A packing line needs a robot that picks light goods off a moving belt, turns each one and sets it down in a tray. People now do this by hand and can't keep up. The product is a four-axis delta picking robot that hangs from a frame over the belt. It grips with suction and works in two shifts in a dry hall that reaches 35 °C, with no wash-down.

If the power fails, the arms must stay up with their load, and a fitter must be able to lower them by hand. Nobody may be able to touch a live core. The controller and servo drives stand in a separate cabinet.

The frame is open between and around its three seats. Forty robots are needed a year. The maker is a small machine builder: this number carries no hardened moulds or press dies, and one fitter assembles each robot with hand tools.

| Target or limit | Value |
|---|---|
| Payload, gripper included | 3 kg |
| Upward acceleration with it | 10 g near the middle, 5 g at the rim |
| Working zone of the tool flange | 900 mm circle, 860 to 1,060 mm below the seats |
| Tool turn | one turn each way, 3,000 deg/s |
| Space swept by the robot | 1,400 mm circle; 250 mm above the seats |
| Mass | 80 kg at most |
| Drive power | 200 V, 3.2 kW |
| Frame seats (given) | three M12 on a 430.8 mm circle, each with a 25 mm bore |
| Tool flange (given) | ISO 9409-1-31.5-4-M5 |
| Suction (given) | 0.8 bar vacuum, 6 mm hose |

## Design

## What the zone and the 10 g ask

Lifting 3 kg at 10 g loads the flange with 3 × 11 × 9.81 = 324 N. Everything that travels with the load costs as much per kilogram, so motors belong on the base. The hardest places are the lower rim, where the arms reach furthest, and the upper rim, where the nearest arm rises highest.

I put the shoulder axes 200 mm from the centre line and 134 mm below the seats. The tool flange hangs 66 mm under the platform's ball plane. That plane must therefore work 660 to 860 mm below the shoulders, out to a radius of 450.

## Links and layout

| Question | Option | At the brief's limits | Result |
|---|---|---|---|
| Forearm | 700 mm | arm 107° down, 8 mm short of full stretch | loses |
| | 800 mm | arm 31° up to 78° down | chosen |
| | 900 mm | arm 50° up, heavier rods | loses |
| Upper arm | 342 mm | elbow cups sweep a radius of 564 | chosen |
| | 500 mm | 200 + 500 + 19 = 719, over 700 | loses |
| Platform ball lines | 45 mm from the axis | neighbouring balls 23 mm apart, cups 38 across | loses |
| | 75 mm | balls 75 mm apart | chosen |
| Tool motor | on the platform | adds 2.2 kg to 5 kg | loses |
| | on the base, with a telescopic shaft | the shaft limits the stroke | chosen |

The shoulders may swing 40° up and 90° down. Within the tool shaft's stroke, that gives a 1,000 mm circle over 235 mm of height.

## Shoulder drives

A 1 kW servo gives 3.18 N m. Through a 21:1 planetary gearbox at 94 % that is 63 N m, and 188 N m at three times rated current. The gearbox is rated 110 N m, with peaks of 200.

With the arms near level, each newton on the platform asks 0.321 / (3 × 0.82) = 0.13 N m of each arm. Platform and payload, about 5 kg, need 5 × 11 × 9.81 × 0.13 = 70 N m. The rest accelerates rods, arms and rotors. I estimate 10 g at the centre and 5 g at a radius of 500.

The brake holds 3.9 × 21 = 82 N m; holding the payload should take 28 N m at worst.

The gearbox's own preloaded bearings carry the arm. It enters its bracket from the front, and eight M5 screws pull its flange against a 16 mm wall. A nose and a heel on the hub meet elastomer dampers 3° past either end of the swing. An arm brings about 27 J and the platform up to 92 J more; a damper takes 157 J in an emergency.

The upper arm is a 60 × 48 carbon tube. Peak torque puts 188 / 0.342 = 550 N on the elbow. At the hub's mouth that is 550 × 0.258 = 142 N m over 12,500 mm³, or 11 MPa.

## Joints that swing 34° sideways

At the rim a rod leans asin(450/800) = 34° sideways. Common captive rod ends tilt about half as far. Open cups on 22 mm balls allow 40° and come off in a crash.

A spring at each end of a rod pair pulls the cups on with 33 + 12.3 × 13.6 = 200 N. I estimate that a rod holds 1.85 kN at 36° of side swing, where the duty asks 1.4 kN. Acetal liners run dry, which suits a hall without wash-down.

Every stroke pulls the cups open. A 34 mm cup on a 16 mm neck would have an estimated fatigue safety of only 1.2. At 38 and 19 mm the cup's wall is 6.5 mm instead of 4.5, and where its face runs into the neck, 218 mm² carry the rod's off-centre pull instead of 153. At both places the stress is at least a quarter lower, which gives 1.2 / 0.75 = 1.6. The extra metal, about 14 g a socket, costs each arm some 2 of its 188 N m at 10 g.

## Turning the tool through a moving shaft

A 200 W servo with a 5:1 gearbox gives 3.0 N m, 9.0 at peak. At 3,000 deg/s its motor runs at 2,500 rpm. A ball bearing in the mount takes the slide's pull and push, so the gearbox's shaft carries mainly torque and some side load; its set screw can pass on a share of the thrust.

In the working zone the universal joints are 617 to 933 mm apart and tilt up to 36°. The slide covers 603 to 998, and the joints allow 45°. The long shaft's two forks lie in one plane, so the tool follows without speed ripple.

A slide for the shoulders' whole travel would run from about 455 to 1,090 mm. Its stroke would exceed its shut length, which one telescope can't do. The controller must therefore limit height near the centre.

The ball spline is rated 7.8 N m running and 14 static. Rated torque, 3.0 / cos 36° = 3.7 N m in the tilted shaft, would leave a nominal 50 × (7.8 / 3.7)³ = 470 km of slide travel; the 9 N m peaks, which grow to 9 / cos 36° = 11 N m, use up life faster. Torque and travel per pick must be worked out before release; the spline may have to grow.

Suction enters the spindle between two dry-running PTFE seals, so the hose doesn't wind up when the tool turns.

## Pieces for forty robots

| Pieces | Material | Process and what it asks |
|---|---|---|
| Base plate, 20 mm | 6061 | cut and routed flat; all threads from faces and edges |
| Brackets, hubs, stop blocks, platform | 6061 | milled; open pockets |
| Elbow caps, spindle housing, fourth mount | 6061 | turned, then milled |
| Sockets, ball bars, forks | 7075 | turned, then milled; generous radii where strokes alternate |
| Ball studs, seal sleeve | stainless 420 | turned, hardened, ground |
| Spindle, drive shaft, crosses | 42CrMo4 | turned or milled |
| Liners, stirrups | acetal | turned; milled |
| Arm tubes, rods | carbon fibre | bought tube, bonded in length jigs |
| Covers | ABS, 3 mm | vacuum formed on a simple mould; walls lean 3° |
| Connector panel, cable guard | 5052 | laser cut |

The plate weighs about 0.25 m² × 0.020 m × 2,700 = 14 kg. In steel it would be 39 kg, and the robot would pass 80 kg.

Motors, gearboxes, bearings, seals, ball spline, dampers, springs and valve are bought.

## Cables and hose

Power and signals enter by two different connectors on one lobe's panel. The motor cables lose their sheaths inside a box behind the power connector. Leads to the panel have 100 mm service loops, so it can be drawn out. A disc under the plate keeps cables off the turning shaft. The suction hose runs along one arm and one rod, with a loop at the elbow.

A button on the panel releases the brakes when the cabinet's service key is on. Its 24 V comes from the cabinet, where a 1.2 Ah battery with its own charger and a 2 A fuse takes over when the power fails; without it nobody could lower the arms then. The three brakes draw 3 × 0.35 = 1.05 A, so ten minutes take 0.18 Ah. The battery feeds nothing but this button, through the service key, so the brakes hold until someone presses it.

## Assembly and service

1. Bond arms and rods on the bench.
2. Fit posts, board, valve, stop blocks and shoulder drives to the plate, then the fourth drive.
3. Fit the wired panel, lay the cables and hang the guard.
4. Screw on the arms; clamp the telescopic shaft to the drive shaft and the platform to the shaft.
5. Hang each rod pair and hook in its springs with a puller.
6. Fit the hose, set the four zeros with pins and close the covers.

A worn liner unclips by hand tool. One clamp screw at each end frees the centre shaft.

## Check against the brief

| Target | Verdict |
|---|---|
| 3 kg; 10 g and 5 g | not yet shown: platform and payload take 70 N m at the centre and 5 × 6 × 9.81 × 0.33 = 97 at the lower rim, of 188; rods, arms and rotors have to be added, then tested |
| Zone 900 × 200 mm | met: 1,000 × 235, from 846 to 1,081 mm below the seats |
| Tool turn | met: 360° each way, 3,000 deg/s |
| Swept circle 1,400 | met: about 1,230, at the elbow's hose loop |
| 250 above the seats | met: 208, at the tool motor |
| 80 kg | about 70 by estimate; to be weighed |
| 3.2 kW at 200 V | met as rated output: 3 × 1,000 + 200 = 3,200 W; the drives' losses come on top and have to be worked out |
| Seats, tool flange, hose | met: M12 at 2 × √(80² + 200²) = 430.8 mm, pilots 24.98 in 25; four M5 on 31.5; 6 mm hose. Whether the rotary feed holds 0.8 bar is to be tested |
| Two shifts | life not shown: the buyer must name the pick rate, from which that of gearboxes, spline and liners follows |
| Arms stay up with their load | 82 N m of brake against an estimated 28; to be tested, also whether the item stays on when the suction valve loses its power: it needs a valve that's open to vacuum without current, and a vacuum reserve, neither fixed in the model yet |
| Lowered by hand after a power failure | the cabinet's battery releases the brakes, and ten minutes take 0.18 of its 1.2 Ah; how fast the arms then sink has to be tested |
| Live cores | enclosed; finger test to be done |
| 35 °C hall | motor heat to be worked out, then to be tested: the covers have no fan |

Weak spots that stay open:

- **Vertical overrun:** near the centre the slide ends before the shoulder stops. Its buffers catch a jogged or sinking platform. A full-speed vertical overrun would wreck the centre shaft and its locating bearings, and only the controller's monitored limits prevent it. Before release these must be safety-rated, or the slide needs a stop for full speed.
- **Sockets:** their fatigue safety of 1.6 is only an estimate, and one that breaks at speed can throw a rod and the load. No robot is delivered before they pass an endurance test.
- **Ball joints:** they have no seals, so dust will wear the liners. If a wear test shows too short a life, they need boots.

To the buyer: the model that follows leaves out the cabinet, and with it the battery for the brakes. The robot mustn't run without that battery.

design.py (build123d, millimetres) builds the pieces and their assembly, and ends with product, the parts list, where each made piece names the folder of its shop programs. Its other words: bodies: what moves as one, the first standing still; joins: how the copies of a body hold; joints: a tree, each at 0 in the pose drawn; stops: copies that meet at the end of a range; loops: pins that close a linkage; couples: gears, screws, belts and cables; cables: drawn only; order: each copy with the way it comes from, and how far; show: about six seconds of the product at work; stands: false if it is held, hung or bolted down; mounted: what a wall, door or bench holds; part_of: the larger machine; yearly: how many are made in a year; spec: the ratings, loads, sizes and flows of such a product; drives: what moves each axis; tools: tool points with their payload; unit: two parts of one bought reducer or screw. Part 1 of 4:

FILE: design.py
"""A ceiling-mounted four-axis delta picking robot."""

import collections
import functools
import math

from build123d import *


# ---------------------------------------------------------------- axes and links
# A lobe's frame: x outward along its arm, y along its motor, z up from the plate's top.
BASE_R = 200  # centre line to each shoulder axis
DROP = 110  # plate's top to the shoulder axes
ARM_L, ARM_DROP = 340, 40  # ball line along and below the tube: 342.3 from the shoulder
ROD_L = 800  # ball to ball
ROD_GAP = 110  # between the rods of a pair
PLATFORM_R = 75
UPPER_CROSS_Z = -85  # below the plate's top
LOWER_CROSS_Z = 68  # above the platform's balls
POSE = (156, -24, -742)  # the platform's centre, from the middle of the shoulder plane
SWING = (-40, 90)  # upper arm, degrees below level; the tool covers a circle of 1000 over a height of 235, or of 800 over 300
RATIO, FOURTH_RATIO = 21, 5
LEAD = 0.5  # lead-in chamfers
GLUE = 0.1  # bond line
PRESS, SLIP = 0.02, 0.02  # an m6 dowel: under size where it stays, over size in the piece that comes off it
DOWEL_SLOT = 1  # in that piece the second hole of a pair is a slot, so much longer than wide
TIGHT, RING_FIT, PILOT_PLAY = 0.03, 0.01, 0.15  # trunnions and bushes; ball bearings; spigots in the routed plate

# metric threads: pitch, clearance hole, counterbore, cap head, key
PITCH = {3: 0.5, 4: 0.7, 5: 0.8, 6: 1, 8: 1.25, 12: 1.75}
CLEAR = {3: 3.4, 4: 4.5, 5: 5.5, 6: 6.6, 8: 9, 12: 13.5}
SINK = {5: 10, 6: 11, 8: 14}
HEAD = {3: 5.5, 4: 7, 5: 8.5, 6: 10, 8: 13, 12: 18}
KEY = {3: 2.5, 4: 3, 5: 4, 6: 5, 8: 6, 12: 10}
G18, G18_PITCH, G18_CORE = 9.73, 0.907, 8.8  # G1/8, ISO 228

# ---------------------------------------------------------------- base plate and posts
PLATE_T = 20
LOBE_X, LOBE_Y = 280, 330  # a lobe's outer edge and its end
FACE_Y = 48  # the edge beside the hub, flush with the bracket
NOTCH_X, KNEE_X = 170, 125  # the edge behind the hub; where the end turns in
CORNER_R, KNEE_R, WAIST_R, NOTCH_R = 32, 45, 60, 12
BRACKET_Y = 86  # the middle of the screw cluster
BRACKET_SCREWS = [(x, y) for x in (-60, -20, 20, 60) for y in (-20, 20)]
BRACKET_DOWELS, DOWEL_D, DOWEL_DEEP = [(-40, 0), (40, 0)], 8, 14
PLATE_SINK = 9
POST_AT, POST_D, POST_H, POST_SPIGOT, POST_SEAT = (80, 200), 45, 24, 20, 8
POST_PILOT, POST_PILOT_H = 25, 4  # it locates the robot in the cell's frame, which is bolted to the posts from above
EYE_AT = (75, 130)  # M12 for a lifting eye
SLOT_X, SLOT_L, SLOT_W = 85, 60, 22
SLOT_EDGE = 3  # rounded on both faces for the cables and the hose
RIM_Z = -10  # the covers' screws

# ---------------------------------------------------------------- shoulder drive
BRACKET_R, BRACKET_T, BRACKET_ROOM, BRACKET_TAP = 74, 76, 120, 16
BRACKET_RECESS, BRACKET_WALL = 24, 16  # the gearbox goes in from the front, and its screws pass through its flange into this wall's threads
GEAR_PILOT, GEAR_FLANGE, GEAR_FLANGE_T, GEAR_PCD, GEAR_BODY, GEAR_L = 90, 118, 10, 109, 95, 98  # flange gearbox, size 90, with eight plain holes and a pilot on each side
ADAPTER_T, ADAPTER_NECK, ADAPTER_SPIGOT, ADAPTER_PCD = 18, 8, 60, 75  # the motor's adapter plate, which goes on behind the bracket
GEAR_OUT, GEAR_OUT_PCD, GEAR_NOSE = 63, 50, 30  # ISO 9409-1-50-7-M6
MOTOR_SQ, MOTOR_PILOT, MOTOR_PCD, MOTOR_SHAFT = 100, 95, 115, 19
MOTOR_STATOR, MOTOR_BRAKE, MOTOR_L, ENCODER_D = 92, 128, 158, 84  # from the flange; the length fits the cover
POWER_PLUG_Z, BRAKE_GLAND_Z, ENCODER_PLUG_Z = -70, -110, -143
# Overrun stops: at full speed an arm brings 27 J, and the platform with 3 kg up to 92 J more. A buffer takes that in 16 degrees and 10 kN, which leaves the gearbox under 100 N m.
# At the lower stop the rods are at the end of their side swing, so that a crash there also lifts the cups off.
BUFFER_D, BUFFER_END, BUFFER_L, BUFFER_FLOOR, BUFFER_BORE = 43, 28, 38, 5, 16  # one for the hub's nose and one for its heel
OVERRUN, STOP_SKEW = 3, 9  # degrees past the swing to the first touch, and on from there until the buffer lies square
NOSE_LEVER, HEEL_LEVER, HEEL_STOP = 66, 67, 165  # from the shoulder axis to the buffers' axes, and the way that the heel points when it lies square
STOP_W, STOP_NOSE, STOP_FOOT, STOP_SCREW_Z, STOP_SCREW_SEAT, STOP_TAP = 72, 29, 36, 27, 10, 13  # their block hooks under the plate and is screwed to its edge

# ---------------------------------------------------------------- upper arm
HUB_R, HUB_W, HUB_ROOM, HUB_MOUTH = 55, 76, 84, 2  # a drum, open on its outer side
HUB_WEB, HUB_SEAT = 20, 6
NOSE_X, NOSE_H, NOSE_FILLET, BOSS_X, BOSS_D, TUBE_X = 60, 74, 11, 82, 70, 44
HEEL_X, HEEL_Y, HEEL_H, HEEL_W = 81, 30, 24, 36  # a lug under the hub, on the gearbox's side
ZERO_X, ZERO_D, ZERO_DEEP = 64, 6, 10  # with the arm level, a setting pin slides through the heel into the bracket
HUB_PINS, ARM_PIN, ARM_PIN_L, ARM_PIN_HEAD, ARM_PIN_H = (65, 76), 5, 10, 8.8, 3
POTTING, TUBE_GAP = 0.5, 0.5  # epoxy fills the room round each pin and past the tube's end; the bonding jig sets length and twist
TUBE_D, TUBE_BORE = 60, 48
ELBOW_D, ELBOW_END, ELBOW_FLOOR, ELBOW_MOUTH = 70, 12, -10, -38  # along the tube, from the ball line
ELBOW_PINS, PLUG_TAP = (-21, -32), 10
BAR_D, BAR_FLAT, BAR_SINK, BAR_TAP = 24, 11, 11, 16
VEE_LIP, VEE_FLOOR, VEE_SLOT = 6, 11.5, 9  # from the bar's axis: two of its flats lie in a 90 degree vee, whose flanks take the 60 N m with which unequal rod forces twist it
BAR_DOWEL, BAR_DOWEL_Y, BAR_DOWEL_L, BAR_DOWEL_DEEP, BAR_DOWEL_SEAT = 4, 10, 12, 5, 8  # one dowel places it along the vee

# ---------------------------------------------------------------- ball joints and forearms
BALL_D, STUD_NECK, STUD_SEAT, STUD_COLLAR, STUD_FLATS, STUD_L = 22, 10, 22, 16, 13, 14  # ball and M8 shank
STUD_ROOT = 6  # the neck, which every stroke bends to and fro, runs into the collar's cone with this radius
CUP_D, CUP_FACE, CUP_HOLE = 38, 2, 8  # the cup's face lies past the ball's centre, so that metal backs the whole liner
CUP_BLEND = 20  # the cup, which every stroke pulls open, runs into its neck as a drop with this radius
LINER_D, LINER_LAND, LINER_H, BALL_PLAY = 25, 6, 9, 0.06
FLARE = 5  # degrees at the liner's mouth: a rod holds 2.3 kN, or 1.85 kN at 36 degrees of side swing, where the duty asks 1.4 kN; in a crash its cup comes off
BEAD, LINER_SLIT, GROOVE_D, GROOVE_Z, GROOVE_W = 0.3, 2, 25.8, -3.5, 2  # the slit ring clips into a groove under a thumb, and a hook draws it out
SOCKET_NECK, SOCKET_L, SPIGOT_L, SOCKET_BORE, CUP_RELIEF = 19, 76, 25, 12, 17
ROD_D, ROD_BORE = 20, 17
STIRRUP_Z, STIRRUP_T, STIRRUP_LEG, STIRRUP_PLAY, STIRRUP_PIN, STIRRUP_PIN_L = 65, 8, 5, 0.3, 4, 30
STIRRUP_TAIL, STIRRUP_THROAT, STIRRUP_NECK, STIRRUP_NOSE, HOOK_X, HOOK_D = 7, 19, 25, 34, 28, 4
SPRING_D, SPRING_WIRE, SPRING_COILS, SPRING_PITCH = 18, 2.5, 8, 4.2  # close wound, with 33 N of initial tension and 12.3 N/mm: drawn out 13.6, it pulls 200 N
SPRING_HOOK = 55  # each hook is open, and ends so many degrees past the spring's axis

# ---------------------------------------------------------------- platform and tool spindle, from the ball plane
PLATFORM_T, PLATFORM_D, PLATFORM_ARM, PLATFORM_FILLET = 24, 68, 40, 12
HOUSING_SPIGOT, HOUSING_D, HOUSING_Z, HOUSING_PCD, HOUSING_TAP = 44, 62, -52, 53, 10
HOUSING_SHORT = 0.2  # it ends under the top of the upper bearing
SPINDLE_D, BEARING_OD, BEARING_W, BEARING_SHOULDER = 17, 35, 10, 22.8  # 6003-2RS
BEARING_FLOAT = 1  # the upper bearing locates the spindle; the lower one slides in the housing
SLEEVE_D, SLEEVE_LEAD, SLEEVE_END = 22, 3, 19.6  # a hardened track for both seals, and the spacer between the inner rings
SEAL_OD, SEAL_W, CHAMBER_D, CHANNEL_D, CHANNEL_W, FEED_D = 32, 7, 28, 14, 6, 3.5  # rotary vacuum feed
SEAL_GRIP = 0.08  # a seal's case is so much over size; the vacuum draws it against its shoulder
PORT_Z, PORT_FLAT, PORT_TAP = -26, 30, 9
RING_T, RING_BORE = 5, 31
RING_SPIGOT, RING_NIP = 1, 0.04  # faced to the measured step and so much more, it clamps the upper bearing's outer ring with about 1 kN
TOOL_D, TOOL_BACK, TOOL_FACE, TOOL_Z = 70, -54, -60, -66
TOOL_PILOT, TOOL_RECESS, TOOL_PCD, AIR_D = 40, 20, 31.5, 5  # ISO 9409-1-31.5-4-M5
INDEX_R, INDEX_D, INDEX_DEEP = 26, 4, 6  # at axis 4's zero, a setting pin slides through the tool flange into the housing
LOCKNUT_D, LOCKNUT_H = 28, 8.7  # GUK M17 x 1, on the spindle and on the drive shaft

# ---------------------------------------------------------------- centre shaft; a fork's z runs from its cross
FORK_D, FORK_GAP, FORK_EAR, FORK_ROOT, FORK_FILLET = 35, 22, 16, 22, 4
HUB_FORK_L, HUB_FORK_D, HUB_SCREW_Z = 46, 32, 36
HUB_SLIT, HUB_THROAT, HUB_SCREW_SEAT, HUB_SCREW_Y = 1.5, 12, 8, 8  # an M6 screw draws the slit hub shut
NOTCH_D, NOTCH_Y = 6, HUB_SCREW_Y - 0.1  # it lies in a notch of the stub, which sets the fork's turn and keeps it from pulling off
TUBE_FORK_L, SPLINE_FORK_L, SOCKET_FLOOR = 78, 56, 27  # from the cross to their ends, and to the floors of their bores
TUBE_SCREW_Z, TUBE_SCREW_SEAT, TUBE_SCREW_SPOT, FORK_THROAT, SPLINE_PIN = 52, 16.5, 9, 18, 44
STUB_D, STUB_L = 14, 19
CROSS_T, CROSS_PLAY, TRUNNION_D, TRUNNION_L, TRUNNION_END = 12, 0.05, 6, 14, 17.2
BUSH_D, BUSH_L, BUSH_FLANGE, BUSH_WALL = 8, 8, 12, 1  # the flanges lie inside the ears and take the cross's thrust
SHAFT_D, SHAFT_BORE, SHAFT_END = 25, 20, 526  # the tube's lower end, from the upper cross
COLLAR_D, COLLAR_L, COLLAR_LIP = 34, 26, 3
SPLINE_D, NUT_D, NUT_L, NUT_GAP, NUT_KEY = 10, 21, 25, 2, (3, 10)
NIPPLE_D = 3  # it feeds grease to the gap between the two nuts
GUIDE_L, STROKE, END_WASHER, END_TAP = 5, 395, (6.4, 17, 3), 15
# Near the centre line the slide ends before the shoulders' stops do, and only the controller's monitored limits keep a running robot off its ends.
# Its buffers are no stop for full speed: they catch the platform when it is jogged at 250 mm/s or sinks with the brakes released.
SLIDE_BUFFER_BORE = 9.7  # both grip the spline
LIFT_BUFFER_D, LIFT_BUFFER_L = 32, 18  # on the lower fork
DROP_BUFFER_D, DROP_BUFFER_L = 17, 40  # in the tube, under the guide and a steel washer

# ---------------------------------------------------------------- fourth drive, from the plate's top
MOUNT_D, MOUNT_T, MOUNT_PCD, MOUNT_SQ, MOUNT_H, MOUNT_CORNER = 130, 8, 110, 62, 40, 82
MOUNT_BOSS, MOUNT_LOW, MOUNT_ROOM, MOUNT_SINK = 50, -27, 43, 7
RIB_W, RIB_R, RIB_TOE, RIB_TOP, RIB_BLEND, RIB_FILLET = 14, 60, 10, 36, 32, 9  # the neck's four corners flare out on to the flange
WINDOW_L, WINDOW_H, WINDOW_Z = 32, 20, 21  # in all four sides of the mount's neck
JOURNAL_D, JOURNAL_OD, JOURNAL_W, JOURNAL_SHOULDER, JOURNAL_Z = 17, 40, 12, 24.4, -23
SPACER_D, SPACER_L = 24, 5  # it brings the lock nut out of the boss, where a socket or hook spanner takes it
CIRCLIP_D, CIRCLIP_W, CIRCLIP_T, CIRCLIP_EDGE = 42.5, 1.85, 1.75, 4  # DIN 472
FOURTH_SQ, FOURTH_PILOT, FOURTH_PCD, FOURTH_SHAFT, FOURTH_GEAR_L, FOURTH_MOTOR_L = 60, 50, 70, 14, 98, 94
COUPLING_D, COUPLING_DEEP, COUPLING_SCREW, FOURTH_SHOULDER = 28, 23, 24, 8
RUN_OUT_D, RUN_OUT_W, RUN_OUT_Z = 20, 4, 9  # a groove near the bore's floor, in which the keyway's slotting tool runs out
COUPLING_GAP, COUPLING_PLAY = 1.5, 0.03  # the gearbox's shaft slides in short of its shoulder, and the set screw is tightened last

# ---------------------------------------------------------------- covers and electrics
COVER_T, COVER_Y, COVER_FLOOR, COVER_BLEND, SEAM = 3, 50, -84, 28, 1.5
COVER_DRAFT, SKIRT, LAND_W = 3, 22, 12  # the walls lean in, and cross the plate's outline just under it; upright lands take the screws
COVER_LEAN = [(40, 4), (90, 8), (140, 18), (190, 31), (240, 41), (290, 45), (340, 46)]  # y, and the belly's inner side from upright
WING_Y, WING_X, TRIM_R = -42, 112, 10  # the cut-out for the next hub, in that lobe's frame
PANEL_Y, PANEL_H, PANEL_R, PANEL_SCREWS, PORTS_Z = (126, 272), 50, 6, (140, 237), -34
AIR_Y, POWER_Y, SIGNAL_Y, BUTTON_Y, LAMP_Y = 140, 168, 202, 232, 253
VENT_AT, VENT_L, VENT_W = (142, -65), 100, 18
SPARES, SPARE_D = [(68, -36), (102, -27)], 10  # two plugged holes; the second is lower, to clear the plate
BOX_L, BOX_W, BOX_T, BOX_BOSS, BOX_GAP, BOX_ENTRY = 78, 35, 2, 8, 0.3, 20  # the terminal box behind the power connector; the plate is its lid
EARTH_BAR_AT, EARTH_BAR, EARTH_BAR_HOLES, EARTH_WAYS = (30, -12), (50, 6, 8), 42, 6  # the earth bar in it
GUARD_D, GUARD_HOLE, GUARD_T, GUARD_H, GUARD_PCD = 216, 90, 1.5, 60, 144  # keeps the cables off the shaft
BOARD_AT, BOARD_SIZE, BOARD_T, BOARD_HOLES, BOARD_HOLE, BOARD_H = (178, 258), (72, 72), 1.6, 62, 3.2, 6
VALVE_AT, VALVE_HOLES = (190, 215), [(-17.5, 9), (17.5, 9)]
CLIP_AT, SLOT_CLIP_AT, CLIP_D, SLOT_CLIP_D = (108, 160), (86, 52), 14, 12  # each grips its bundle
POWER_CLIP_X, SIGNAL_CLIP_X, POWER_CLIP_D, TRAY_T = -11, 22, 18, 3  # on the terminal box's tray: they take the pull off the connectors, and come out with the panel
PANEL_TRAVEL = 100  # every lead to the panel has a service loop for this, which opens the box and brings both clips past the plate's edge
CELL_AT, CELL_L = (122, -30), 50  # the encoders' backup cell, in a clip in the open air behind the first hub
EARTH_AT, STRAP_AT, PANEL_EARTH = (245, 131), (236, 282), (265, -27)  # the plate's earth, and both ends of the panel's strap
HOSE_D = 6

TOP = DROP - POSE[2] - TOOL_Z  # the plate's top; the tool flange hangs at z = 0
UP, DOWN = (Align.CENTER, Align.CENTER, Align.MIN), (Align.CENTER, Align.CENTER, Align.MAX)
THIRDS = [Rot(0, 0, 120 * k) for k in range(3)]
BAR_L = ROD_GAP - 2 * STUD_SEAT


# ================================================================ shared features
def circle_of(pcd, count, start=0):
    turns = [math.radians(start + 360 * i / count) for i in range(count)]
    return [(pcd / 2 * math.cos(a), pcd / 2 * math.sin(a)) for a in turns]


def thirds(points):
    """Points of one lobe, on all three."""
    return [tuple((turn * Pos(*p)).position)[:2] for turn in THIRDS for p in points]


def facing(at, out):
    """A place on a face, with z pointing out of it."""
    return Plane(origin=at, z_dir=out).location


def half_section(outside, inside=None):
    """A turned piece's section. Both lists rise in z; a point is (r, z), or (r, z, R) at the end of an arc, convex outward if R > 0."""
    inside = inside or [(0, outside[0][1]), (0, outside[-1][1])]
    edges = []
    for run in (outside, inside, [inside[0][:2], outside[0][:2]], [inside[-1][:2], outside[-1][:2]]):
        for a, b in zip(run, run[1:]):
            p, q = Vector(a[0], 0, a[1]), Vector(b[0], 0, b[1])
            if len(b) == 3:
                half = (q - p) / 2
                bulge = b[2] - math.copysign(math.sqrt(max(b[2] ** 2 - half.length**2, 0)), b[2])
                edges.append(Edge.make_three_point_arc(p, p + half + Vector(half.Z, 0, -half.X).normalized() * bulge, q))
            elif (q - p).length > 1e-6:
                edges.append(Edge.make_line(p, q))
    return Face(Wire(edges))


def steps(*runs, lead=LEAD, bore=False):
    """A stepped contour from (diameter, from z, to z), with its outward corners chamfered."""
    points, side = [], -1 if bore else 1
    for i, (d, z0, z1) in enumerate(runs):
        before = i == 0 or side * (d - runs[i - 1][0]) > 2 * lead
        after = i == len(runs) - 1 or side * (d - runs[i + 1][0]) > 2 * lead
        slight = i and 0 < side * (d - runs[i - 1][0]) < 3 * lead
        points += [(d / 2, z0 + lead)] if slight else [(d / 2 - side * lead, z0), (d / 2, z0 + lead)] if before else [(d / 2, z0)]
        fades = not after and 0 < side * (d - runs[i + 1][0]) < 0.1
        points += [(d / 2, z1 - lead), (d / 2 - side * lead, z1)] if after else [(d / 2, z1 - lead * fades)]
    return points


def bore(d, deep):
    Cylinder(d / 2, deep, align=DOWN, mode=Mode.SUBTRACT)


def seat(d, deep):
    """A bore with its lead-in."""
    bore(d, deep)
    Cone(d / 2, d / 2 + LEAD, LEAD, align=DOWN, mode=Mode.SUBTRACT)


def dowel_slot(d):
    return SlotOverall(d + SLIP + DOWEL_SLOT, d + SLIP, mode=Mode.PRIVATE).face()


def slotted(d, deep):
    """The slot for a second dowel, along x, with its lead-in."""
    slot = dowel_slot(d)
    mouth = Face(slot.outer_wire().offset_2d(LEAD))
    return Solid.extrude(slot, (0, 0, -deep)) + Solid.extrude_taper(mouth, (0, 0, -LEAD), 45)


def core_d(d):
    return round(d - PITCH[d] + 0.01, 1)


def core_deep(d, deep):
    return deep + 3 * PITCH[d]


def tapped(d, deep):
    bore(d, deep)
    bore(core_d(d), core_deep(d, deep))


def counterbored(d, sunk, deep):
    bore(SINK[d], sunk)
    bore(CLEAR[d], deep)


# ================================================================ base
def plate_outline():
    waist = (0, NOTCH_X / math.cos(math.radians(30)))
    corners = [((NOTCH_X, FACE_Y), NOTCH_R), ((LOBE_X, FACE_Y), 2), ((LOBE_X, LOBE_Y), CORNER_R), ((KNEE_X, LOBE_Y), KNEE_R), (waist, WAIST_R)]
    with BuildSketch() as outline:
        Polygon(*thirds([p for p, _ in corners]), align=None)
        for p, radius in corners:
            fillet([outline.vertices().sort_by_distance((*q, 0))[0] for q in thirds([p])], radius)
        with PolarLocations(SLOT_X, 3):
            SlotOverall(SLOT_L, SLOT_W, rotation=90, mode=Mode.SUBTRACT)
    return outline.sketch


def rim_screws():
    """A cover's screws in the plate's edge: one in the outer wall, one in the end, one in the diagonal and one in the wing."""
    knee, waist = Vector(KNEE_X, LOBE_Y, RIM_Z), Vector(0, NOTCH_X / math.cos(math.radians(30)), RIM_Z)
    along = knee - waist
    return [facing((LOBE_X, BRACKET_Y, RIM_Z), (1, 0, 0)), facing((155, LOBE_Y, RIM_Z), (0, 1, 0)),
            facing(waist + along * 0.3, (-along.Y, along.X, 0)), THIRDS[1] * facing((NOTCH_X, WING_Y - 15, RIM_Z), (1, 0, 0))]


def side_screw(y):
    return facing((LOBE_X, y, RIM_Z), (1, 0, 0))


def under(k, x, y):
    """A place on the plate's underside, in lobe k, with z pointing down."""
    return THIRDS[k] * Pos(x, y, -PLATE_T) * Rot(0, 180, 0)


CLUSTER = thirds([(BASE_R + x, BRACKET_Y + y) for x, y in BRACKET_SCREWS])
CLUSTER_DOWELS = [under(k, BASE_R + x, BRACKET_Y + y) for k in range(3) for x, y in BRACKET_DOWELS]
DOWEL_HOLES, DOWEL_SLOTS = CLUSTER_DOWELS[::2], CLUSTER_DOWELS[1::2]
MOUNT_SCREWS = circle_of(MOUNT_PCD, 8, 22.5)
BOARD_POSTS = [(x * BOARD_HOLES / 2, y * BOARD_HOLES / 2) for x in (-1, 1) for y in (-1, 1)]
GUARD_POSTS = circle_of(GUARD_PCD, 3, 30)
CELL_CLIP, SLOT_CLIP, HOSE_CLIP = under(0, *CELL_AT), under(0, *SLOT_CLIP_AT), under(2, *SLOT_CLIP_AT)
PLATE_CLIPS = [under(1, *CLIP_AT), under(2, *CLIP_AT), CELL_CLIP]
Clip = collections.namedtuple("Clip", "reach straight arc width band lining hole", defaults=(12, 0.8, 1.5, 5.3))  # reach: from the loop's middle to the screw
P_CLIPS = {6: Clip(11.5, 4, 275), 12: Clip(13.5, 5.93, 289), 14: Clip(14, 6.48, 292), 18: Clip(17, 7.85, 296, 15, 1, 1.8, 6.4)}
CLIP_SCREWS = [place * Pos(P_CLIPS[d].reach, 0) for place, d in (*((place, CLIP_D) for place in PLATE_CLIPS), (SLOT_CLIP, SLOT_CLIP_D), (HOSE_CLIP, HOSE_D))]
EARTHS = [under(0, *EARTH_AT), under(0, *STRAP_AT) * Rot(0, 0, 180)]
STOP_SCREWS = [turn * facing((NOTCH_X, s * STOP_SCREW_Z, RIM_Z), (1, 0, 0)) for turn in THIRDS for s in (1, -1)]
VALVE = under(2, *VALVE_AT) * Rot(0, 0, 180)
# the plate's blind threads: places, size, depth
PLATE_TAPS = [
    ([turn * s for turn in THIRDS for s in rim_screws()] + [side_screw(PANEL_SCREWS[0])] + [turn * side_screw(PANEL_SCREWS[1]) for turn in THIRDS], 4, 9),
    ([Pos(x, y) for x, y in MOUNT_SCREWS], 6, 14),
    (STOP_SCREWS, 8, 22),
    ([under(0, x, y) for x, y in GUARD_POSTS], 4, 10),
    ([under(0, *BOARD_AT) * Pos(x, y) for x, y in BOARD_POSTS] + [VALVE * Pos(x, y) for x, y in VALVE_HOLES], 3, 9),
    (CLIP_SCREWS + EARTHS, 5, 11),
]


def make_base_plate():
    slot = slotted(DOWEL_D, PLATE_T)
    with BuildPart() as plate:
        extrude(plate_outline(), PLATE_T, dir=(0, 0, -1))
        fillet([edge for face in plate.faces().filter_by(Plane.XY) for opening in face.inner_wires() for edge in opening.edges()], SLOT_EDGE)
        seat(MOUNT_BOSS, PLATE_T)
        with Locations(*CLUSTER):
            counterbored(8, PLATE_SINK, PLATE_T)
        with Locations(*DOWEL_HOLES):
            seat(DOWEL_D + SLIP, PLATE_T)
        with Locations(*DOWEL_SLOTS):
            add(slot, mode=Mode.SUBTRACT)
        with Locations(*thirds([POST_AT])):
            seat(POST_SPIGOT, POST_SEAT)
            bore(CLEAR[12], PLATE_T)
        with Locations(*thirds([EYE_AT])):
            bore(12, PLATE_T)
        for places, d, deep in PLATE_TAPS:
            with Locations(*places):
                tapped(d, deep)
    return plate.part


POST_OUT = steps((POST_SPIGOT - PILOT_PLAY, 1 - POST_SEAT, 0), (POST_D, 0, POST_H), (POST_PILOT - SLIP, POST_H, POST_H + POST_PILOT_H))
POST_IN = [(6, 1 - POST_SEAT), (6, POST_H + POST_PILOT_H)]  # M12 through: the plate's bolt from below, the frame's from above


def make_mounting_post():
    with BuildPart() as post:
        revolve(half_section(POST_OUT, POST_IN), Axis.Z)
    return post.part


# The bracket's origin is on the shoulder axis in its front face; z points at the hub, y down.
BRACKET_H = DROP - PLATE_T
GEAR_SCREWS = circle_of(GEAR_PCD, 8, 22.5)
BRACKET_FLOOR = BRACKET_RECESS + BRACKET_WALL
HEEL_TURN = HEEL_STOP + SWING[1] + OVERRUN + STOP_SKEW  # from the tube, over the top, to the heel
ZERO_AT = tuple((Rot(0, 0, HEEL_TURN) * Pos(ZERO_X, HEEL_H / 2 - HEEL_Y)).position)[:2]  # in the hub
ZERO_SEAT = (-ZERO_AT[0], -ZERO_AT[1])  # in the bracket


def bracket_outline():
    with BuildSketch() as outline:
        Circle(BRACKET_R)
        Rectangle(2 * BRACKET_R, BRACKET_H, align=(Align.CENTER, Align.MAX))
    return outline.sketch


def bracket_top(points):
    return [facing((x, -BRACKET_H, y - BRACKET_T / 2), (0, -1, 0)) for x, y in points]


def make_gearbox_bracket():
    with BuildPart() as bracket:
        extrude(bracket_outline(), BRACKET_T, dir=(0, 0, -1))
        seat(BRACKET_ROOM, BRACKET_RECESS)
        with Locations(facing((0, 0, -BRACKET_T), (0, 0, -1))):
            seat(BRACKET_ROOM, BRACKET_T - BRACKET_FLOOR)
        with Locations((0, 0, -BRACKET_RECESS)):
            seat(GEAR_BODY, BRACKET_WALL)
            with Locations(*GEAR_SCREWS):
                bore(5, BRACKET_WALL)
        with Locations(ZERO_SEAT):
            seat(ZERO_D, ZERO_DEEP)
            bore(ZERO_D - 0.2, ZERO_DEEP + 1)
        with Locations(*bracket_top(BRACKET_SCREWS)):
            tapped(8, BRACKET_TAP)
        with Locations(*bracket_top(BRACKET_DOWELS)):
            bore(DOWEL_D - PRESS, DOWEL_DEEP)
            bore(DOWEL_D - 0.2, DOWEL_DEEP + 1)
    return bracket.part


def buffer_seat(turn, lever, face, side, z):
    """Where a buffer stands that a face of the hub, so far off its centre line, first touches with the inner edge of its end."""
    skew = math.radians(STOP_SKEW)
    end = (face - (lever - BUFFER_END / 2) * math.sin(skew)) / math.cos(skew)
    return Rot(0, 0, turn) * Plane((lever, side * round(end + BUFFER_L, 1), z), (1, 0, 0), (0, -side, 0)).location


# The stop block's origin is on the shoulder axis; x points outward, y up, z away from the gearbox.
STOP_EDGE = NOTCH_X - BASE_R
BUFFER_SEATS = [buffer_seat(OVERRUN + STOP_SKEW - SWING[0], NOSE_LEVER, NOSE_H / 2, 1, 0), buffer_seat(HEEL_STOP, HEEL_LEVER, HEEL_Y, -1, (HEEL_W - HUB_W) / 2)]
STOP_HOLES = [facing((STOP_EDGE + STOP_NOSE, DROP + RIM_Z, s * STOP_SCREW_Z), (1, 0, 0)) for s in (1, -1)]


def stop_outline():
    with BuildSketch() as outline:
        with Locations((STOP_EDGE - STOP_FOOT, DROP)):
            Rectangle(STOP_FOOT + STOP_NOSE, DROP - HUB_R, align=(Align.MIN, Align.MAX))
        for place in BUFFER_SEATS:
            split(bisect_by=Plane(place), keep=Keep.BOTTOM)
    return outline.sketch


def make_stop_block():
    with BuildPart() as block:
        extrude(stop_outline(), STOP_W / 2, both=True)
        with Locations((STOP_EDGE, BRACKET_H)):
            Box(STOP_FOOT, PLATE_T, STOP_W, align=(Align.MAX, Align.MIN, Align.CENTER), mode=Mode.SUBTRACT)
        with Locations(*STOP_HOLES):
            counterbored(8, STOP_NOSE - STOP_SCREW_SEAT, STOP_NOSE)
        with Locations(BUFFER_SEATS[0]):
            tapped(8, STOP_TAP)
        with Locations(BUFFER_SEATS[1]):
            bore(8, PLATE_T)
    return block.part


# ================================================================ upper arm
# The hub's origin is on the shoulder axis, x along the tube, z toward its open side.
OUTPUT_HOLES = circle_of(GEAR_OUT_PCD, 8)  # the first takes the dowel
HUB_PIN_HOLES = [facing((x, 0, s * BOSS_D / 2), (0, 0, s)) for s in (1, -1) for x in HUB_PINS]


def hub_outline(heel=False):
    with BuildSketch() as outline:
        Circle(HUB_R)
        Rectangle(NOSE_X, NOSE_H, align=(Align.MIN, Align.CENTER))
        if heel:
            with Locations(Rot(0, 0, HEEL_TURN) * Pos(0, -HEEL_Y)):
                Rectangle(HEEL_X, HEEL_H, align=(Align.MIN, Align.MIN))
        fillet([v for v in outline.vertices() if math.hypot(v.X, v.Y) < HUB_R + 0.1], NOSE_FILLET)
    return outline.sketch


def boss_outline():
    """Seen along the tube: round, with a flat on top for the buffer."""
    corner = Vector(BUFFER_END / 2, NOSE_H / 2)
    touch = corner.normalized().rotate(Axis.Z, -math.degrees(math.acos(BOSS_D / 2 / corner.length))) * BOSS_D / 2
    with BuildSketch() as outline:
        with BuildLine():
            Polyline(touch, corner, (-corner.X, corner.Y), (-touch.X, touch.Y))
            ThreePointArc((-touch.X, touch.Y), (0, -BOSS_D / 2), touch)
        make_face()
    return outline.sketch


def make_shoulder_hub():
    heeled, boss = Pos(0, 0, -HUB_W / 2) * hub_outline(heel=True), Plane.ZY.offset(-BOSS_X) * boss_outline()
    with BuildPart() as hub:
        extrude(hub_outline(), HUB_W / 2, both=True)
        extrude(heeled, HEEL_W)
        with Locations((*ZERO_AT, HEEL_W - HUB_W / 2)):
            seat(ZERO_D, HEEL_W)
        extrude(boss, BOSS_X - NOSE_X, dir=(-1, 0, 0))
        with Locations(facing((BOSS_X, 0, 0), (1, 0, 0))):
            seat(TUBE_D + 2 * GLUE, BOSS_X - TUBE_X)
        with Locations((0, 0, HUB_W / 2)):
            bore(HUB_ROOM, HUB_W - HUB_SEAT - HUB_WEB)
            Cone(HUB_ROOM / 2, HUB_ROOM / 2 + HUB_MOUTH, HUB_MOUTH, align=DOWN, mode=Mode.SUBTRACT)
        with Locations(facing((0, 0, -HUB_W / 2), (0, 0, -1))):
            seat(GEAR_OUT, HUB_SEAT)
        with Locations(*[(x, y, 0) for x, y in OUTPUT_HOLES[1:]]):
            bore(CLEAR[6], HUB_W)
        with Locations((*OUTPUT_HOLES[0], 0)):
            bore(6 + SLIP, HUB_W)
        with Locations(*HUB_PIN_HOLES):
            seat(ARM_PIN, ARM_PIN_L)
    return hub.part


TUBE_PINS = (*HUB_PINS, *(ARM_L + z for z in ELBOW_PINS))


def make_arm_tube():
    """Its z is the arm's x; it is bought cut to length and cross-drilled for the pins."""
    with BuildPart() as tube:
        with BuildSketch(Plane.XY.offset(TUBE_X)):
            Circle(TUBE_D / 2)
            Circle(TUBE_BORE / 2, mode=Mode.SUBTRACT)
        extrude(amount=ARM_L + ELBOW_FLOOR - TUBE_GAP - TUBE_X)
        with Locations(*[facing((0, TUBE_D, z), (0, 1, 0)) for z in TUBE_PINS]):
            bore(ARM_PIN + 2 * POTTING, 2 * TUBE_D)
    return tube.part


# The elbow cap's z runs along the tube from the ball line; its vee looks down, to +x.
ELBOW_SEAT = Pos(ARM_DROP - VEE_FLOOR, 0, 0) * Rot(0, 90, 0)
ELBOW_OUT = [(ELBOW_D / 2 - 1, ELBOW_MOUTH), (ELBOW_D / 2, ELBOW_MOUTH + 1), (ELBOW_D / 2, ELBOW_END - 4), (ELBOW_D / 2 - 4, ELBOW_END, 4)]
ELBOW_IN = [(TUBE_D / 2 + GLUE + LEAD, ELBOW_MOUTH), (TUBE_D / 2 + GLUE, ELBOW_MOUTH + LEAD), (TUBE_D / 2 + GLUE, ELBOW_FLOOR), (0, ELBOW_FLOOR), (0, ELBOW_END)]
ELBOW_PIN_HOLES = [facing((0, s * ELBOW_D / 2, z), (0, s, 0)) for s in (1, -1) for z in ELBOW_PINS]
VEE_APEX = VEE_FLOOR - BAR_FLAT * math.sqrt(2)  # where the flanks would meet, from the floor


def vee():
    half = [(VEE_SLOT / 2, 0), (VEE_SLOT / 2, VEE_APEX + VEE_SLOT / 2), (VEE_FLOOR - VEE_APEX, VEE_FLOOR)]
    with BuildPart() as groove:
        with BuildSketch(Plane.XZ):
            Polygon(*half, *[(-x, z) for x, z in half[::-1]], align=None)
        extrude(amount=ELBOW_D / 2, both=True)
    return groove.part


def bar_seat(groove):
    """The vee, thread and dowel hole that hold a ball bar, from the middle of the vee's floor; the bar runs along y."""
    add(groove, mode=Mode.SUBTRACT)
    tapped(8, BAR_TAP)
    with Locations((0, BAR_DOWEL_Y)):
        seat(BAR_DOWEL - PRESS, BAR_DOWEL_SEAT)
        bore(BAR_DOWEL - 0.2, BAR_DOWEL_SEAT + 1)


def make_elbow_cap():
    groove = vee()
    with BuildPart() as cap:
        revolve(half_section(ELBOW_OUT, ELBOW_IN), Axis.Z)
        with Locations(ELBOW_SEAT):
            bar_seat(groove)
        with Locations((0, 0, ELBOW_END)):
            tapped(8, PLUG_TAP)
        with Locations(*ELBOW_PIN_HOLES):
            seat(ARM_PIN, ARM_PIN_L)
    return cap.part


BAR_OUT = steps((BAR_D, -BAR_L / 2, BAR_L / 2), lead=2)
BAR_SLOT = Plane((BAR_FLAT, 0, BAR_DOWEL_Y), (0, 1, 0), (1, 0, 0)).location  # across the bar, so that the dowel doesn't fight the vee


def make_ball_bar():
    """One bar serves elbows and platform, so that both ends of a rod pair are equally wide."""
    slot = slotted(BAR_DOWEL, BAR_DOWEL_DEEP)
    with BuildPart() as bar:
        revolve(half_section(BAR_OUT), Axis.Z)
        for turn in (-45, 0, 45):
            split(bisect_by=Plane.YZ.rotated((0, 0, turn)).offset(BAR_FLAT), keep=Keep.BOTTOM)
        with Locations(*[facing((0, 0, s * BAR_L / 2), (0, 0, s)) for s in (1, -1)]):
            tapped(8, BAR_TAP)
        with Locations(facing((-BAR_D / 2, 0, 0), (-1, 0, 0))):
            counterbored(8, BAR_SINK, BAR_D)
        with Locations(BAR_SLOT):
            bore(BAR_DOWEL - 0.2, BAR_DOWEL_DEEP + 1)
            add(slot, mode=Mode.SUBTRACT)
    return bar.part


# ================================================================ ball joints and forearms
def waist(ball, neck, blend):
    """Where a neck's blend touches a ball at the origin, as r and distance along the neck, and where it ends on the neck."""
    r, reach = neck / 2 + blend, ball / 2 + blend
    z = math.sqrt(reach**2 - r**2)
    return r * ball / 2 / reach, z * ball / 2 / reach, z


STUD_BLEND, RELIEF_R, RELIEF_W = 2, 3.1, 2.5
STUD_TOUCH_R, STUD_TOUCH_Z, STUD_NECK_Z = waist(BALL_D, STUD_NECK, STUD_BLEND)
STUD_COLLAR_Z = 6 - STUD_SEAT
ROOT_Z, ROOT_RUN = STUD_COLLAR_Z + 2, STUD_ROOT * math.tan(math.pi / 8)  # where neck and 45 degree cone would meet, and how far the radius runs along each
STUD_ROOT_ARC = [(STUD_NECK / 2 + ROOT_RUN / math.sqrt(2), ROOT_Z - ROOT_RUN / math.sqrt(2)), (STUD_NECK / 2, ROOT_Z + ROOT_RUN, -STUD_ROOT)]
STUD_OUT = [
    (3.2, -STUD_SEAT - STUD_L), (4, 0.8 - STUD_SEAT - STUD_L), (4, -STUD_SEAT - RELIEF_W),
    (RELIEF_R + 0.5, -STUD_SEAT - RELIEF_W), (RELIEF_R, 0.5 - STUD_SEAT - RELIEF_W, -0.5), (RELIEF_R, -STUD_SEAT - 0.5), (RELIEF_R + 0.5, -STUD_SEAT, -0.5),
    (STUD_COLLAR / 2, -STUD_SEAT), (STUD_COLLAR / 2, STUD_COLLAR_Z - 1), *STUD_ROOT_ARC, (STUD_NECK / 2, -STUD_NECK_Z),
    (STUD_TOUCH_R, -STUD_TOUCH_Z, -STUD_BLEND), (BALL_D / 2, 0, BALL_D / 2), (0, BALL_D / 2, BALL_D / 2),
]


def make_ball_stud():
    with BuildPart() as stud:
        revolve(half_section(STUD_OUT), Axis.Z)
        with Locations(*[(s * (STUD_FLATS / 2 + 2), 0, -STUD_SEAT) for s in (1, -1)]):
            Box(4, STUD_COLLAR, 10, align=UP, mode=Mode.SUBTRACT)
    return stud.part


# A socket's origin is the ball's centre; z runs along the rod, and the cup opens to +x.
CUP_TOUCH_R, CUP_TOUCH_Z, CUP_NECK_Z = waist(CUP_D, SOCKET_NECK, CUP_BLEND)
SOCKET_END = SOCKET_L + SPIGOT_L
SOCKET_OUT = [
    (0, -CUP_D / 2), (CUP_D / 2, 0, CUP_D / 2), (CUP_TOUCH_R, CUP_TOUCH_Z, CUP_D / 2), (SOCKET_NECK / 2, CUP_NECK_Z, -CUP_BLEND),
    (SOCKET_NECK / 2, 26), (ROD_D / 2, 36), (ROD_D / 2, SOCKET_L), (ROD_BORE / 2 - GLUE, SOCKET_L),
    (ROD_BORE / 2 - GLUE, SOCKET_END - LEAD), (ROD_BORE / 2 - GLUE - LEAD, SOCKET_END),
]
SOCKET_IN = [(0, -CUP_D / 2), (0, SOCKET_L - 2), (SOCKET_BORE / 2, SOCKET_L - 2), (SOCKET_BORE / 2, SOCKET_END)]
CUP_CONE = LINER_LAND + (LINER_D - CUP_HOLE) / 2  # the depth at which the seat's cone meets the hole


def make_socket():
    with BuildPart() as socket:
        revolve(half_section(SOCKET_OUT, SOCKET_IN), Axis.Z)
        with BuildSketch(Plane.XZ):
            Polygon((CUP_FACE, -CUP_D), (CUP_D, -CUP_D), (CUP_D, CUP_RELIEF + CUP_D), (CUP_FACE, CUP_RELIEF + CUP_FACE), align=None)
        extrude(amount=CUP_D, both=True, mode=Mode.SUBTRACT)
        with Locations(Rot(0, 90, 0)):
            with Locations((0, 0, CUP_FACE)):
                seat(LINER_D, CUP_FACE + LINER_LAND)
            bore(CUP_HOLE, CUP_D)
            with Locations((0, 0, GROOVE_Z + GROOVE_W)):
                bore(GROOVE_D, GROOVE_W)
            with Locations((0, 0, -LINER_LAND)):
                Cone(CUP_HOLE / 2, LINER_D / 2, CUP_CONE - LINER_LAND, align=DOWN, mode=Mode.SUBTRACT)
        with Locations(facing((0, ROD_D / 2, STIRRUP_Z), (0, 1, 0))):
            seat(STIRRUP_PIN - PRESS, ROD_D)
    return socket.part


LINER_R, LINER_SEAT, BEAD_R = (BALL_D + BALL_PLAY) / 2, LINER_D / 2 - 0.01, LINER_D / 2 + BEAD
LINER_OUT = [
    (LINER_D / 2 + LINER_LAND - LINER_H, -LINER_H), (LINER_SEAT, -0.01 - LINER_LAND),  # the springs press this cone home
    (LINER_SEAT, GROOVE_Z + 0.1), (BEAD_R, GROOVE_Z + 1.2), (BEAD_R, GROOVE_Z + 1.4), (LINER_SEAT, GROOVE_Z + GROOVE_W - 0.1), (LINER_SEAT, CUP_FACE),
]
FLARE_SIN, FLARE_COS = math.sin(math.radians(FLARE)), math.cos(math.radians(FLARE))
LINER_IN = [(math.sqrt(LINER_R**2 - LINER_H**2), -LINER_H), (LINER_R * FLARE_COS, -LINER_R * FLARE_SIN, LINER_R), ((LINER_R + CUP_FACE * FLARE_SIN) / FLARE_COS, CUP_FACE)]


def make_liner():
    """Its slit lies across the rod, away from the load."""
    with BuildPart() as liner:
        revolve(half_section(LINER_OUT, LINER_IN), Axis.Z)
        Box(LINER_SLIT, LINER_D, LINER_D, align=(Align.CENTER, Align.MIN, Align.CENTER), mode=Mode.SUBTRACT)
    return liner.part


def make_forearm_rod():
    with BuildPart() as rod:
        with BuildSketch(Plane.XY.offset(SOCKET_L)):
            Circle(ROD_D / 2)
            Circle(ROD_BORE / 2, mode=Mode.SUBTRACT)
        extrude(amount=ROD_L - 2 * SOCKET_L)
    return rod.part


STIRRUP_IN = ROD_D / 2 + STIRRUP_PLAY
STIRRUP_W = 2 * (STIRRUP_IN + STIRRUP_LEG)


def stirrup_outline():
    half = [(-STIRRUP_TAIL, STIRRUP_W / 2), (STIRRUP_THROAT, STIRRUP_W / 2), (STIRRUP_NECK, STIRRUP_T / 2), (STIRRUP_NOSE, STIRRUP_T / 2)]
    with BuildSketch() as outline:
        Polygon(*[(x, -y) for x, y in half], *half[::-1], align=None)
        corners = outline.vertices().group_by(Axis.X)
        fillet(corners[1], 10)
        fillet(outline.vertices().group_by(Axis.X)[-2], 3.5)
        with Locations((0, 0)):
            SlotOverall(2 * STIRRUP_THROAT, 2 * STIRRUP_IN, mode=Mode.SUBTRACT)
        with Locations((HOOK_X, 0)):
            Circle(HOOK_D / 2, mode=Mode.SUBTRACT)
    return outline.sketch


def make_stirrup():
    with BuildPart() as stirrup:
        extrude(stirrup_outline(), STIRRUP_T / 2, both=True)
        with Locations(facing((0, STIRRUP_W, 0), (0, 1, 0))):
            bore(STIRRUP_PIN + 0.1, 2 * STIRRUP_W)
    return stirrup.part


def make_spring():
    """A bought extension spring about its middle, along x, its hooks through the two stirrups' noses."""
    r, wire, half = (SPRING_D - SPRING_WIRE) / 2, SPRING_WIRE / 2, SPRING_COILS * SPRING_PITCH / 2
    eye = ROD_GAP / 2 - HOOK_X - HOOK_D / 2 - math.sqrt((r - wire) ** 2 - STIRRUP_T**2 / 4) + 0.02
    tip = math.radians(SPRING_HOOK)
    with BuildPart() as spring:
        with BuildLine() as coil:
            Helix(SPRING_PITCH, 2 * half, r, center=(-half, 0, 0), direction=(1, 0, 0))
        with BuildSketch(Plane(coil.line @ 0, z_dir=coil.line % 0)):
            Circle(wire)
        sweep(path=coil.line, is_frenet=True)
        for side, end in ((-1, coil.line @ 0), (1, coil.line @ 1)):
            with Locations(end):
                Sphere(wire + 0.1)
            with BuildLine() as hook:
                Line(end, (side * eye, 0, end.Z))
                ThreePointArc((side * eye, 0, end.Z), (side * (eye + r), 0, 0), (side * (eye + r * math.cos(tip)), 0, -end.Z * math.sin(tip)))
            with BuildSketch(Plane(end, z_dir=(side, 0, 0))):
                Circle(wire - 0.01)
            sweep(path=hook.line)
    return spring.part


# ================================================================ platform
RING_SCREWS = circle_of(HOUSING_PCD, 6, 30)
PLATFORM_END = PLATFORM_R - VEE_LIP
PLATFORM_SEATS = [turn * Pos(PLATFORM_R - VEE_FLOOR, 0, 0) * Rot(0, 90, 0) for turn in THIRDS]
DECK = PLATFORM_T / 2


def platform_outline():
    with BuildSketch() as outline:
        Circle(PLATFORM_D / 2)
        with PolarLocations(0, 3):
            Rectangle(PLATFORM_END, PLATFORM_ARM, align=(Align.MIN, Align.CENTER))
        fillet([v for v in outline.vertices() if math.hypot(v.X, v.Y) < PLATFORM_D / 2 + 1], PLATFORM_FILLET)
    return outline.sketch


def make_platform():
    groove = vee()
    with BuildPart() as platform:
        extrude(platform_outline(), DECK, both=True)
        with Locations(facing((0, 0, -DECK), (0, 0, -1))):
            seat(HOUSING_SPIGOT, PLATFORM_T)
        with Locations(*[(x, y, DECK) for x, y in RING_SCREWS]):
            bore(CLEAR[4], PLATFORM_T)
        with Locations(*PLATFORM_SEATS):
            bar_seat(groove)
    return platform.part


BEARING_TOP = DECK - RING_SPIGOT
HOUSING_TOP = BEARING_TOP - HOUSING_SHORT
BEARINGS_Z = (HOUSING_Z, BEARING_TOP - BEARING_W)
SEALS_Z = (HOUSING_Z + BEARING_W + 2 + SEAL_W, BEARINGS_Z[1] - 2 - SEAL_W)  # their closed faces, toward the vacuum
HOUSING_OUT = steps((HOUSING_D, HOUSING_Z, -DECK), (HOUSING_SPIGOT - 0.04, -DECK, HOUSING_TOP))
FLOAT_Z = HOUSING_Z + BEARING_W + BEARING_FLOAT
HOUSING_IN = steps((BEARING_OD + RING_FIT, HOUSING_Z, FLOAT_Z), (SEAL_OD, FLOAT_Z, SEALS_Z[0]), (CHAMBER_D, *SEALS_Z),
                   (SEAL_OD, SEALS_Z[1], BEARINGS_Z[1]), (BEARING_OD - RING_FIT, BEARINGS_Z[1], HOUSING_TOP), bore=True)
HOUSING_TURN, SPINDLE_TURN = 240, 90  # on the platform
HOUSING_INDEX = Rot(0, 0, SPINDLE_TURN - HOUSING_TURN) * facing((INDEX_R, 0, HOUSING_Z), (0, 0, -1))
PORTS = [facing((s * PORT_FLAT, 0, PORT_Z), (s, 0, 0)) for s in (1, -1)]
PORT_SPOT = 18

def make_spindle_housing():
    with BuildPart() as housing:
        revolve(half_section(HOUSING_OUT, HOUSING_IN), Axis.Z)
        with Locations(*[(x, y, -DECK) for x, y in RING_SCREWS]):
            tapped(4, HOUSING_TAP)
        with Locations(*PORTS):
            Cylinder(PORT_SPOT / 2, 5, align=UP, mode=Mode.SUBTRACT)
            bore(G18, PORT_TAP)
            bore(G18_CORE, PORT_TAP + 3)
            bore(AIR_D, PORT_FLAT)
        with Locations(HOUSING_INDEX):
            seat(INDEX_D, INDEX_DEEP)
    return housing.part


RING_LOW = -RING_SPIGOT - RING_NIP
RING_OUT = steps((HOUSING_SPIGOT - 0.1, RING_LOW, 0), (HOUSING_D, 0, RING_T), lead=0.3)
RING_IN = steps((RING_BORE, RING_LOW, RING_T), lead=0.3, bore=True)


def make_bearing_ring():
    with BuildPart() as ring:
        revolve(half_section(RING_OUT, RING_IN), Axis.Z)
        with Locations(*[(x, y, RING_T) for x, y in RING_SCREWS]):
            bore(CLEAR[4], RING_T)
    return ring.part


STUB_Z = LOWER_CROSS_Z - HUB_FORK_L
SLEEVE_Z = (HOUSING_Z + BEARING_W, BEARINGS_Z[1])
# Only the lower bearing's seat is tight; sleeve and upper bearing slide on, and the lock nut clamps the three end to end.
SPINDLE_OUT = steps((TOOL_PILOT, TOOL_Z, TOOL_FACE), (TOOL_D, TOOL_FACE, TOOL_BACK), (SPINDLE_D + 4, TOOL_BACK, HOUSING_Z),
                    (SPINDLE_D + RING_FIT, HOUSING_Z, SLEEVE_Z[0]), (SPINDLE_D - SLIP, SLEEVE_Z[0], STUB_Z), (STUB_D - SLIP, STUB_Z, STUB_Z + STUB_L))
TOOL_FLOOR = TOOL_Z + 4
SPINDLE_IN = [(TOOL_RECESS / 2 + LEAD, TOOL_Z), (TOOL_RECESS / 2, TOOL_Z + LEAD), (TOOL_RECESS / 2, TOOL_FLOOR), (2.5, TOOL_FLOOR), (2.5, TOOL_FLOOR + 6),
              (core_d(5) / 2, TOOL_FLOOR + 6), (core_d(5) / 2, PORT_Z + 4), (0, PORT_Z + 4), (0, STUB_Z + STUB_L)]  # M5 vacuum port
TOOL_HOLES, TOOL_DOWEL = circle_of(TOOL_PCD, 4, 45), (TOOL_PCD / 2, 0)
TOOL_INDEX = facing((INDEX_R, 0, TOOL_FACE), (0, 0, -1))


def make_spindle():
    with BuildPart() as spindle:
        revolve(half_section(SPINDLE_OUT, SPINDLE_IN), Axis.Z)
        with Locations(*[(x, y, TOOL_BACK) for x, y in (*TOOL_HOLES, TOOL_DOWEL)]):
            bore(5, TOOL_BACK - TOOL_Z)
        with Locations(TOOL_INDEX):
            seat(INDEX_D, TOOL_BACK - TOOL_FACE)
        with BuildSketch(Plane.XY.offset(PORT_Z)):
            Circle(SPINDLE_D)
            Circle(CHANNEL_D / 2, mode=Mode.SUBTRACT)
        extrude(amount=CHANNEL_W / 2, both=True, mode=Mode.SUBTRACT)
        with Locations(facing((SPINDLE_D, 0, PORT_Z), (1, 0, 0))):
            bore(FEED_D, 2 * SPINDLE_D)
        with Locations(facing((STUB_D, NOTCH_Y, LOWER_CROSS_Z - HUB_SCREW_Z), (1, 0, 0))):
            bore(NOTCH_D, 2 * STUB_D)
    return spindle.part


SLEEVE_BORE = SPINDLE_D + SLIP
SLEEVE_OUT = [(SLEEVE_END / 2, SLEEVE_Z[0]), (SLEEVE_D / 2, SLEEVE_Z[0] + SLEEVE_LEAD), (SLEEVE_D / 2, SLEEVE_Z[1] - SLEEVE_LEAD), (SLEEVE_END / 2, SLEEVE_Z[1])]
SLEEVE_IN = steps((SLEEVE_BORE, *SLEEVE_Z), lead=0.3, bore=True)


def make_seal_sleeve():
    """Each lip goes on from its own end, over a long lead-in, and passes neither hole nor thread."""
    with BuildPart() as sleeve:
        revolve(half_section(SLEEVE_OUT, SLEEVE_IN), Axis.Z)
        with Locations(facing((SLEEVE_D, 0, PORT_Z), (1, 0, 0))):
            bore(FEED_D, 2 * SLEEVE_D)
    return sleeve.part


# ================================================================ centre shaft
EAR_R = FORK_EAR / 2


def ear_outline():
    """An ear, seen along its pin: y across, z along the shaft."""
    with BuildSketch() as outline:
        with BuildLine():
            FilletPolyline((EAR_R, 0), (EAR_R, -FORK_ROOT), (FORK_D, -FORK_ROOT), radius=FORK_FILLET)
            Polyline((FORK_D, -FORK_ROOT), (FORK_D, -2 * TUBE_FORK_L), (-FORK_D, -2 * TUBE_FORK_L), (-FORK_D, -FORK_ROOT))
            FilletPolyline((-FORK_D, -FORK_ROOT), (-EAR_R, -FORK_ROOT), (-EAR_R, 0), radius=FORK_FILLET)
            ThreePointArc((-EAR_R, 0), (0, EAR_R), (EAR_R, 0))
        make_face()
    return outline.sketch


def fork(outside, inside):
    """A universal joint's fork: its origin is the cross, its ears lie at +x and -x, its hub toward -z."""
    ears = Plane.YZ * ear_outline()
    with BuildPart() as part:
        revolve(half_section(outside, inside), Axis.Z)
        extrude(ears, FORK_D, both=True, mode=Mode.INTERSECT)
        with BuildSketch(Plane.XZ):
            RectangleRounded(FORK_GAP, 2 * FORK_ROOT, FORK_FILLET)
        extrude(amount=FORK_D, both=True, mode=Mode.SUBTRACT)
        with Locations(facing((FORK_D, 0, 0), (1, 0, 0))):
            bore(BUSH_D, 2 * FORK_D)
    return part.part


def fork_bore(d, end, floor, throat=0):
    beyond = [(throat / 2, -floor), (throat / 2, 2 - FORK_ROOT), (0, 2 - FORK_ROOT)] if throat else [(0, -floor)]
    return [(d / 2 + LEAD, -end), (d / 2, LEAD - end), (d / 2, -floor), *beyond, (0, EAR_R + 1)]


def long_fork(length):
    return [(FORK_D / 2 - 1, -length), (FORK_D / 2, 1 - length), (FORK_D / 2, EAR_R + 1)]


HUB_FORK_OUT = [(HUB_FORK_D / 2 - LEAD, -HUB_FORK_L), (HUB_FORK_D / 2, LEAD - HUB_FORK_L), (HUB_FORK_D / 2, -FORK_ROOT - 7), (FORK_D / 2, -FORK_ROOT - 5.5), (FORK_D / 2, EAR_R + 1)]
HUB_FORK_IN = fork_bore(STUB_D, HUB_FORK_L, HUB_FORK_L - STUB_L - 1, HUB_THROAT)
TUBE_FORK_IN = fork_bore(SHAFT_D + GLUE, TUBE_FORK_L, SOCKET_FLOOR, FORK_THROAT)  # the end screw's head enters the throat as the lift buffer gives
SPLINE_FORK_IN = fork_bore(SPLINE_D, SPLINE_FORK_L, SOCKET_FLOOR)
HUB_SCREW = facing((HUB_SCREW_SEAT, HUB_SCREW_Y, -HUB_SCREW_Z), (1, 0, 0))
TUBE_SCREWS = [facing((s * TUBE_SCREW_SEAT, 0, -TUBE_SCREW_Z), (s, 0, 0)) for s in (1, -1)]


def make_hub_fork():
    body = fork(HUB_FORK_OUT, HUB_FORK_IN)
    with BuildPart() as hub:
        add(body)
        with Locations((0, 0, -HUB_FORK_L)):
            Box(HUB_SLIT, FORK_D, HUB_FORK_L, align=(Align.CENTER, Align.MIN, Align.MIN), mode=Mode.SUBTRACT)
        with Locations(HUB_SCREW):
            Cylinder(SINK[6] / 2, FORK_D, align=UP, mode=Mode.SUBTRACT)
            bore(CLEAR[6], HUB_SCREW_SEAT)
            bore(6, FORK_D)
    return hub.part


def make_tube_fork():
    body = fork(long_fork(TUBE_FORK_L), TUBE_FORK_IN)
    with BuildPart() as socket:
        add(body)
        with Locations(*TUBE_SCREWS):
            Cylinder(TUBE_SCREW_SPOT / 2, FORK_D, align=UP, mode=Mode.SUBTRACT)
            bore(4, TUBE_SCREW_SEAT)
    return socket.part


def make_spline_fork():
    body = fork(long_fork(SPLINE_FORK_L), SPLINE_FORK_IN)
    with BuildPart() as socket:
        add(body)
        with Locations(facing((FORK_D, 0, -SPLINE_PIN), (1, 0, 0))):
            bore(4, 2 * FORK_D)
    return socket.part


CROSS_W = FORK_GAP - 2 * (BUSH_WALL + CROSS_PLAY)


def cross_outline():
    with BuildSketch() as outline:
        Rectangle(CROSS_W, CROSS_W)
        chamfer(outline.vertices(), 3.5)
    return outline.sketch


def make_cross():
    with BuildPart() as cross:
        extrude(cross_outline(), CROSS_T / 2, both=True)
        with Locations(facing((CROSS_W, 0, 0), (1, 0, 0)), facing((0, CROSS_W, 0), (0, 1, 0))):
            bore(TRUNNION_D - TIGHT, 2 * CROSS_W)
    return cross.part


# The tube's z runs up from its lower end.
SHAFT_L = SHAFT_END - SOCKET_FLOOR
NUTS_Z = (0, NUT_L + NUT_GAP)
NUTS_TOP = NUTS_Z[1] + NUT_L
SHAFT_IN = [(NUT_D / 2 + LEAD, 0), (NUT_D / 2, LEAD), (NUT_D / 2, NUTS_TOP), (SHAFT_BORE / 2, NUTS_TOP), (SHAFT_BORE / 2, SHAFT_L)]
SHORTEST = SHAFT_END + COLLAR_LIP + LIFT_BUFFER_L + SPLINE_FORK_L  # cross to cross
SPLINE_L = SHORTEST - SHAFT_END - SOCKET_FLOOR + NUTS_TOP + STROKE + DROP_BUFFER_L + GUIDE_L
NIPPLE = facing((-SHAFT_D / 2, 0, NUT_L + NUT_GAP / 2), (-1, 0, 0))


def key_slot(z, r, width, length):
    """A keyway along the axis, open to +x, with its floor at r."""
    with BuildSketch(Plane.YZ.offset(r)) as slot:
        with Locations((0, z)):
            SlotOverall(length, width, rotation=90)
    return Plane.YZ.offset(r) * slot.sketch_local
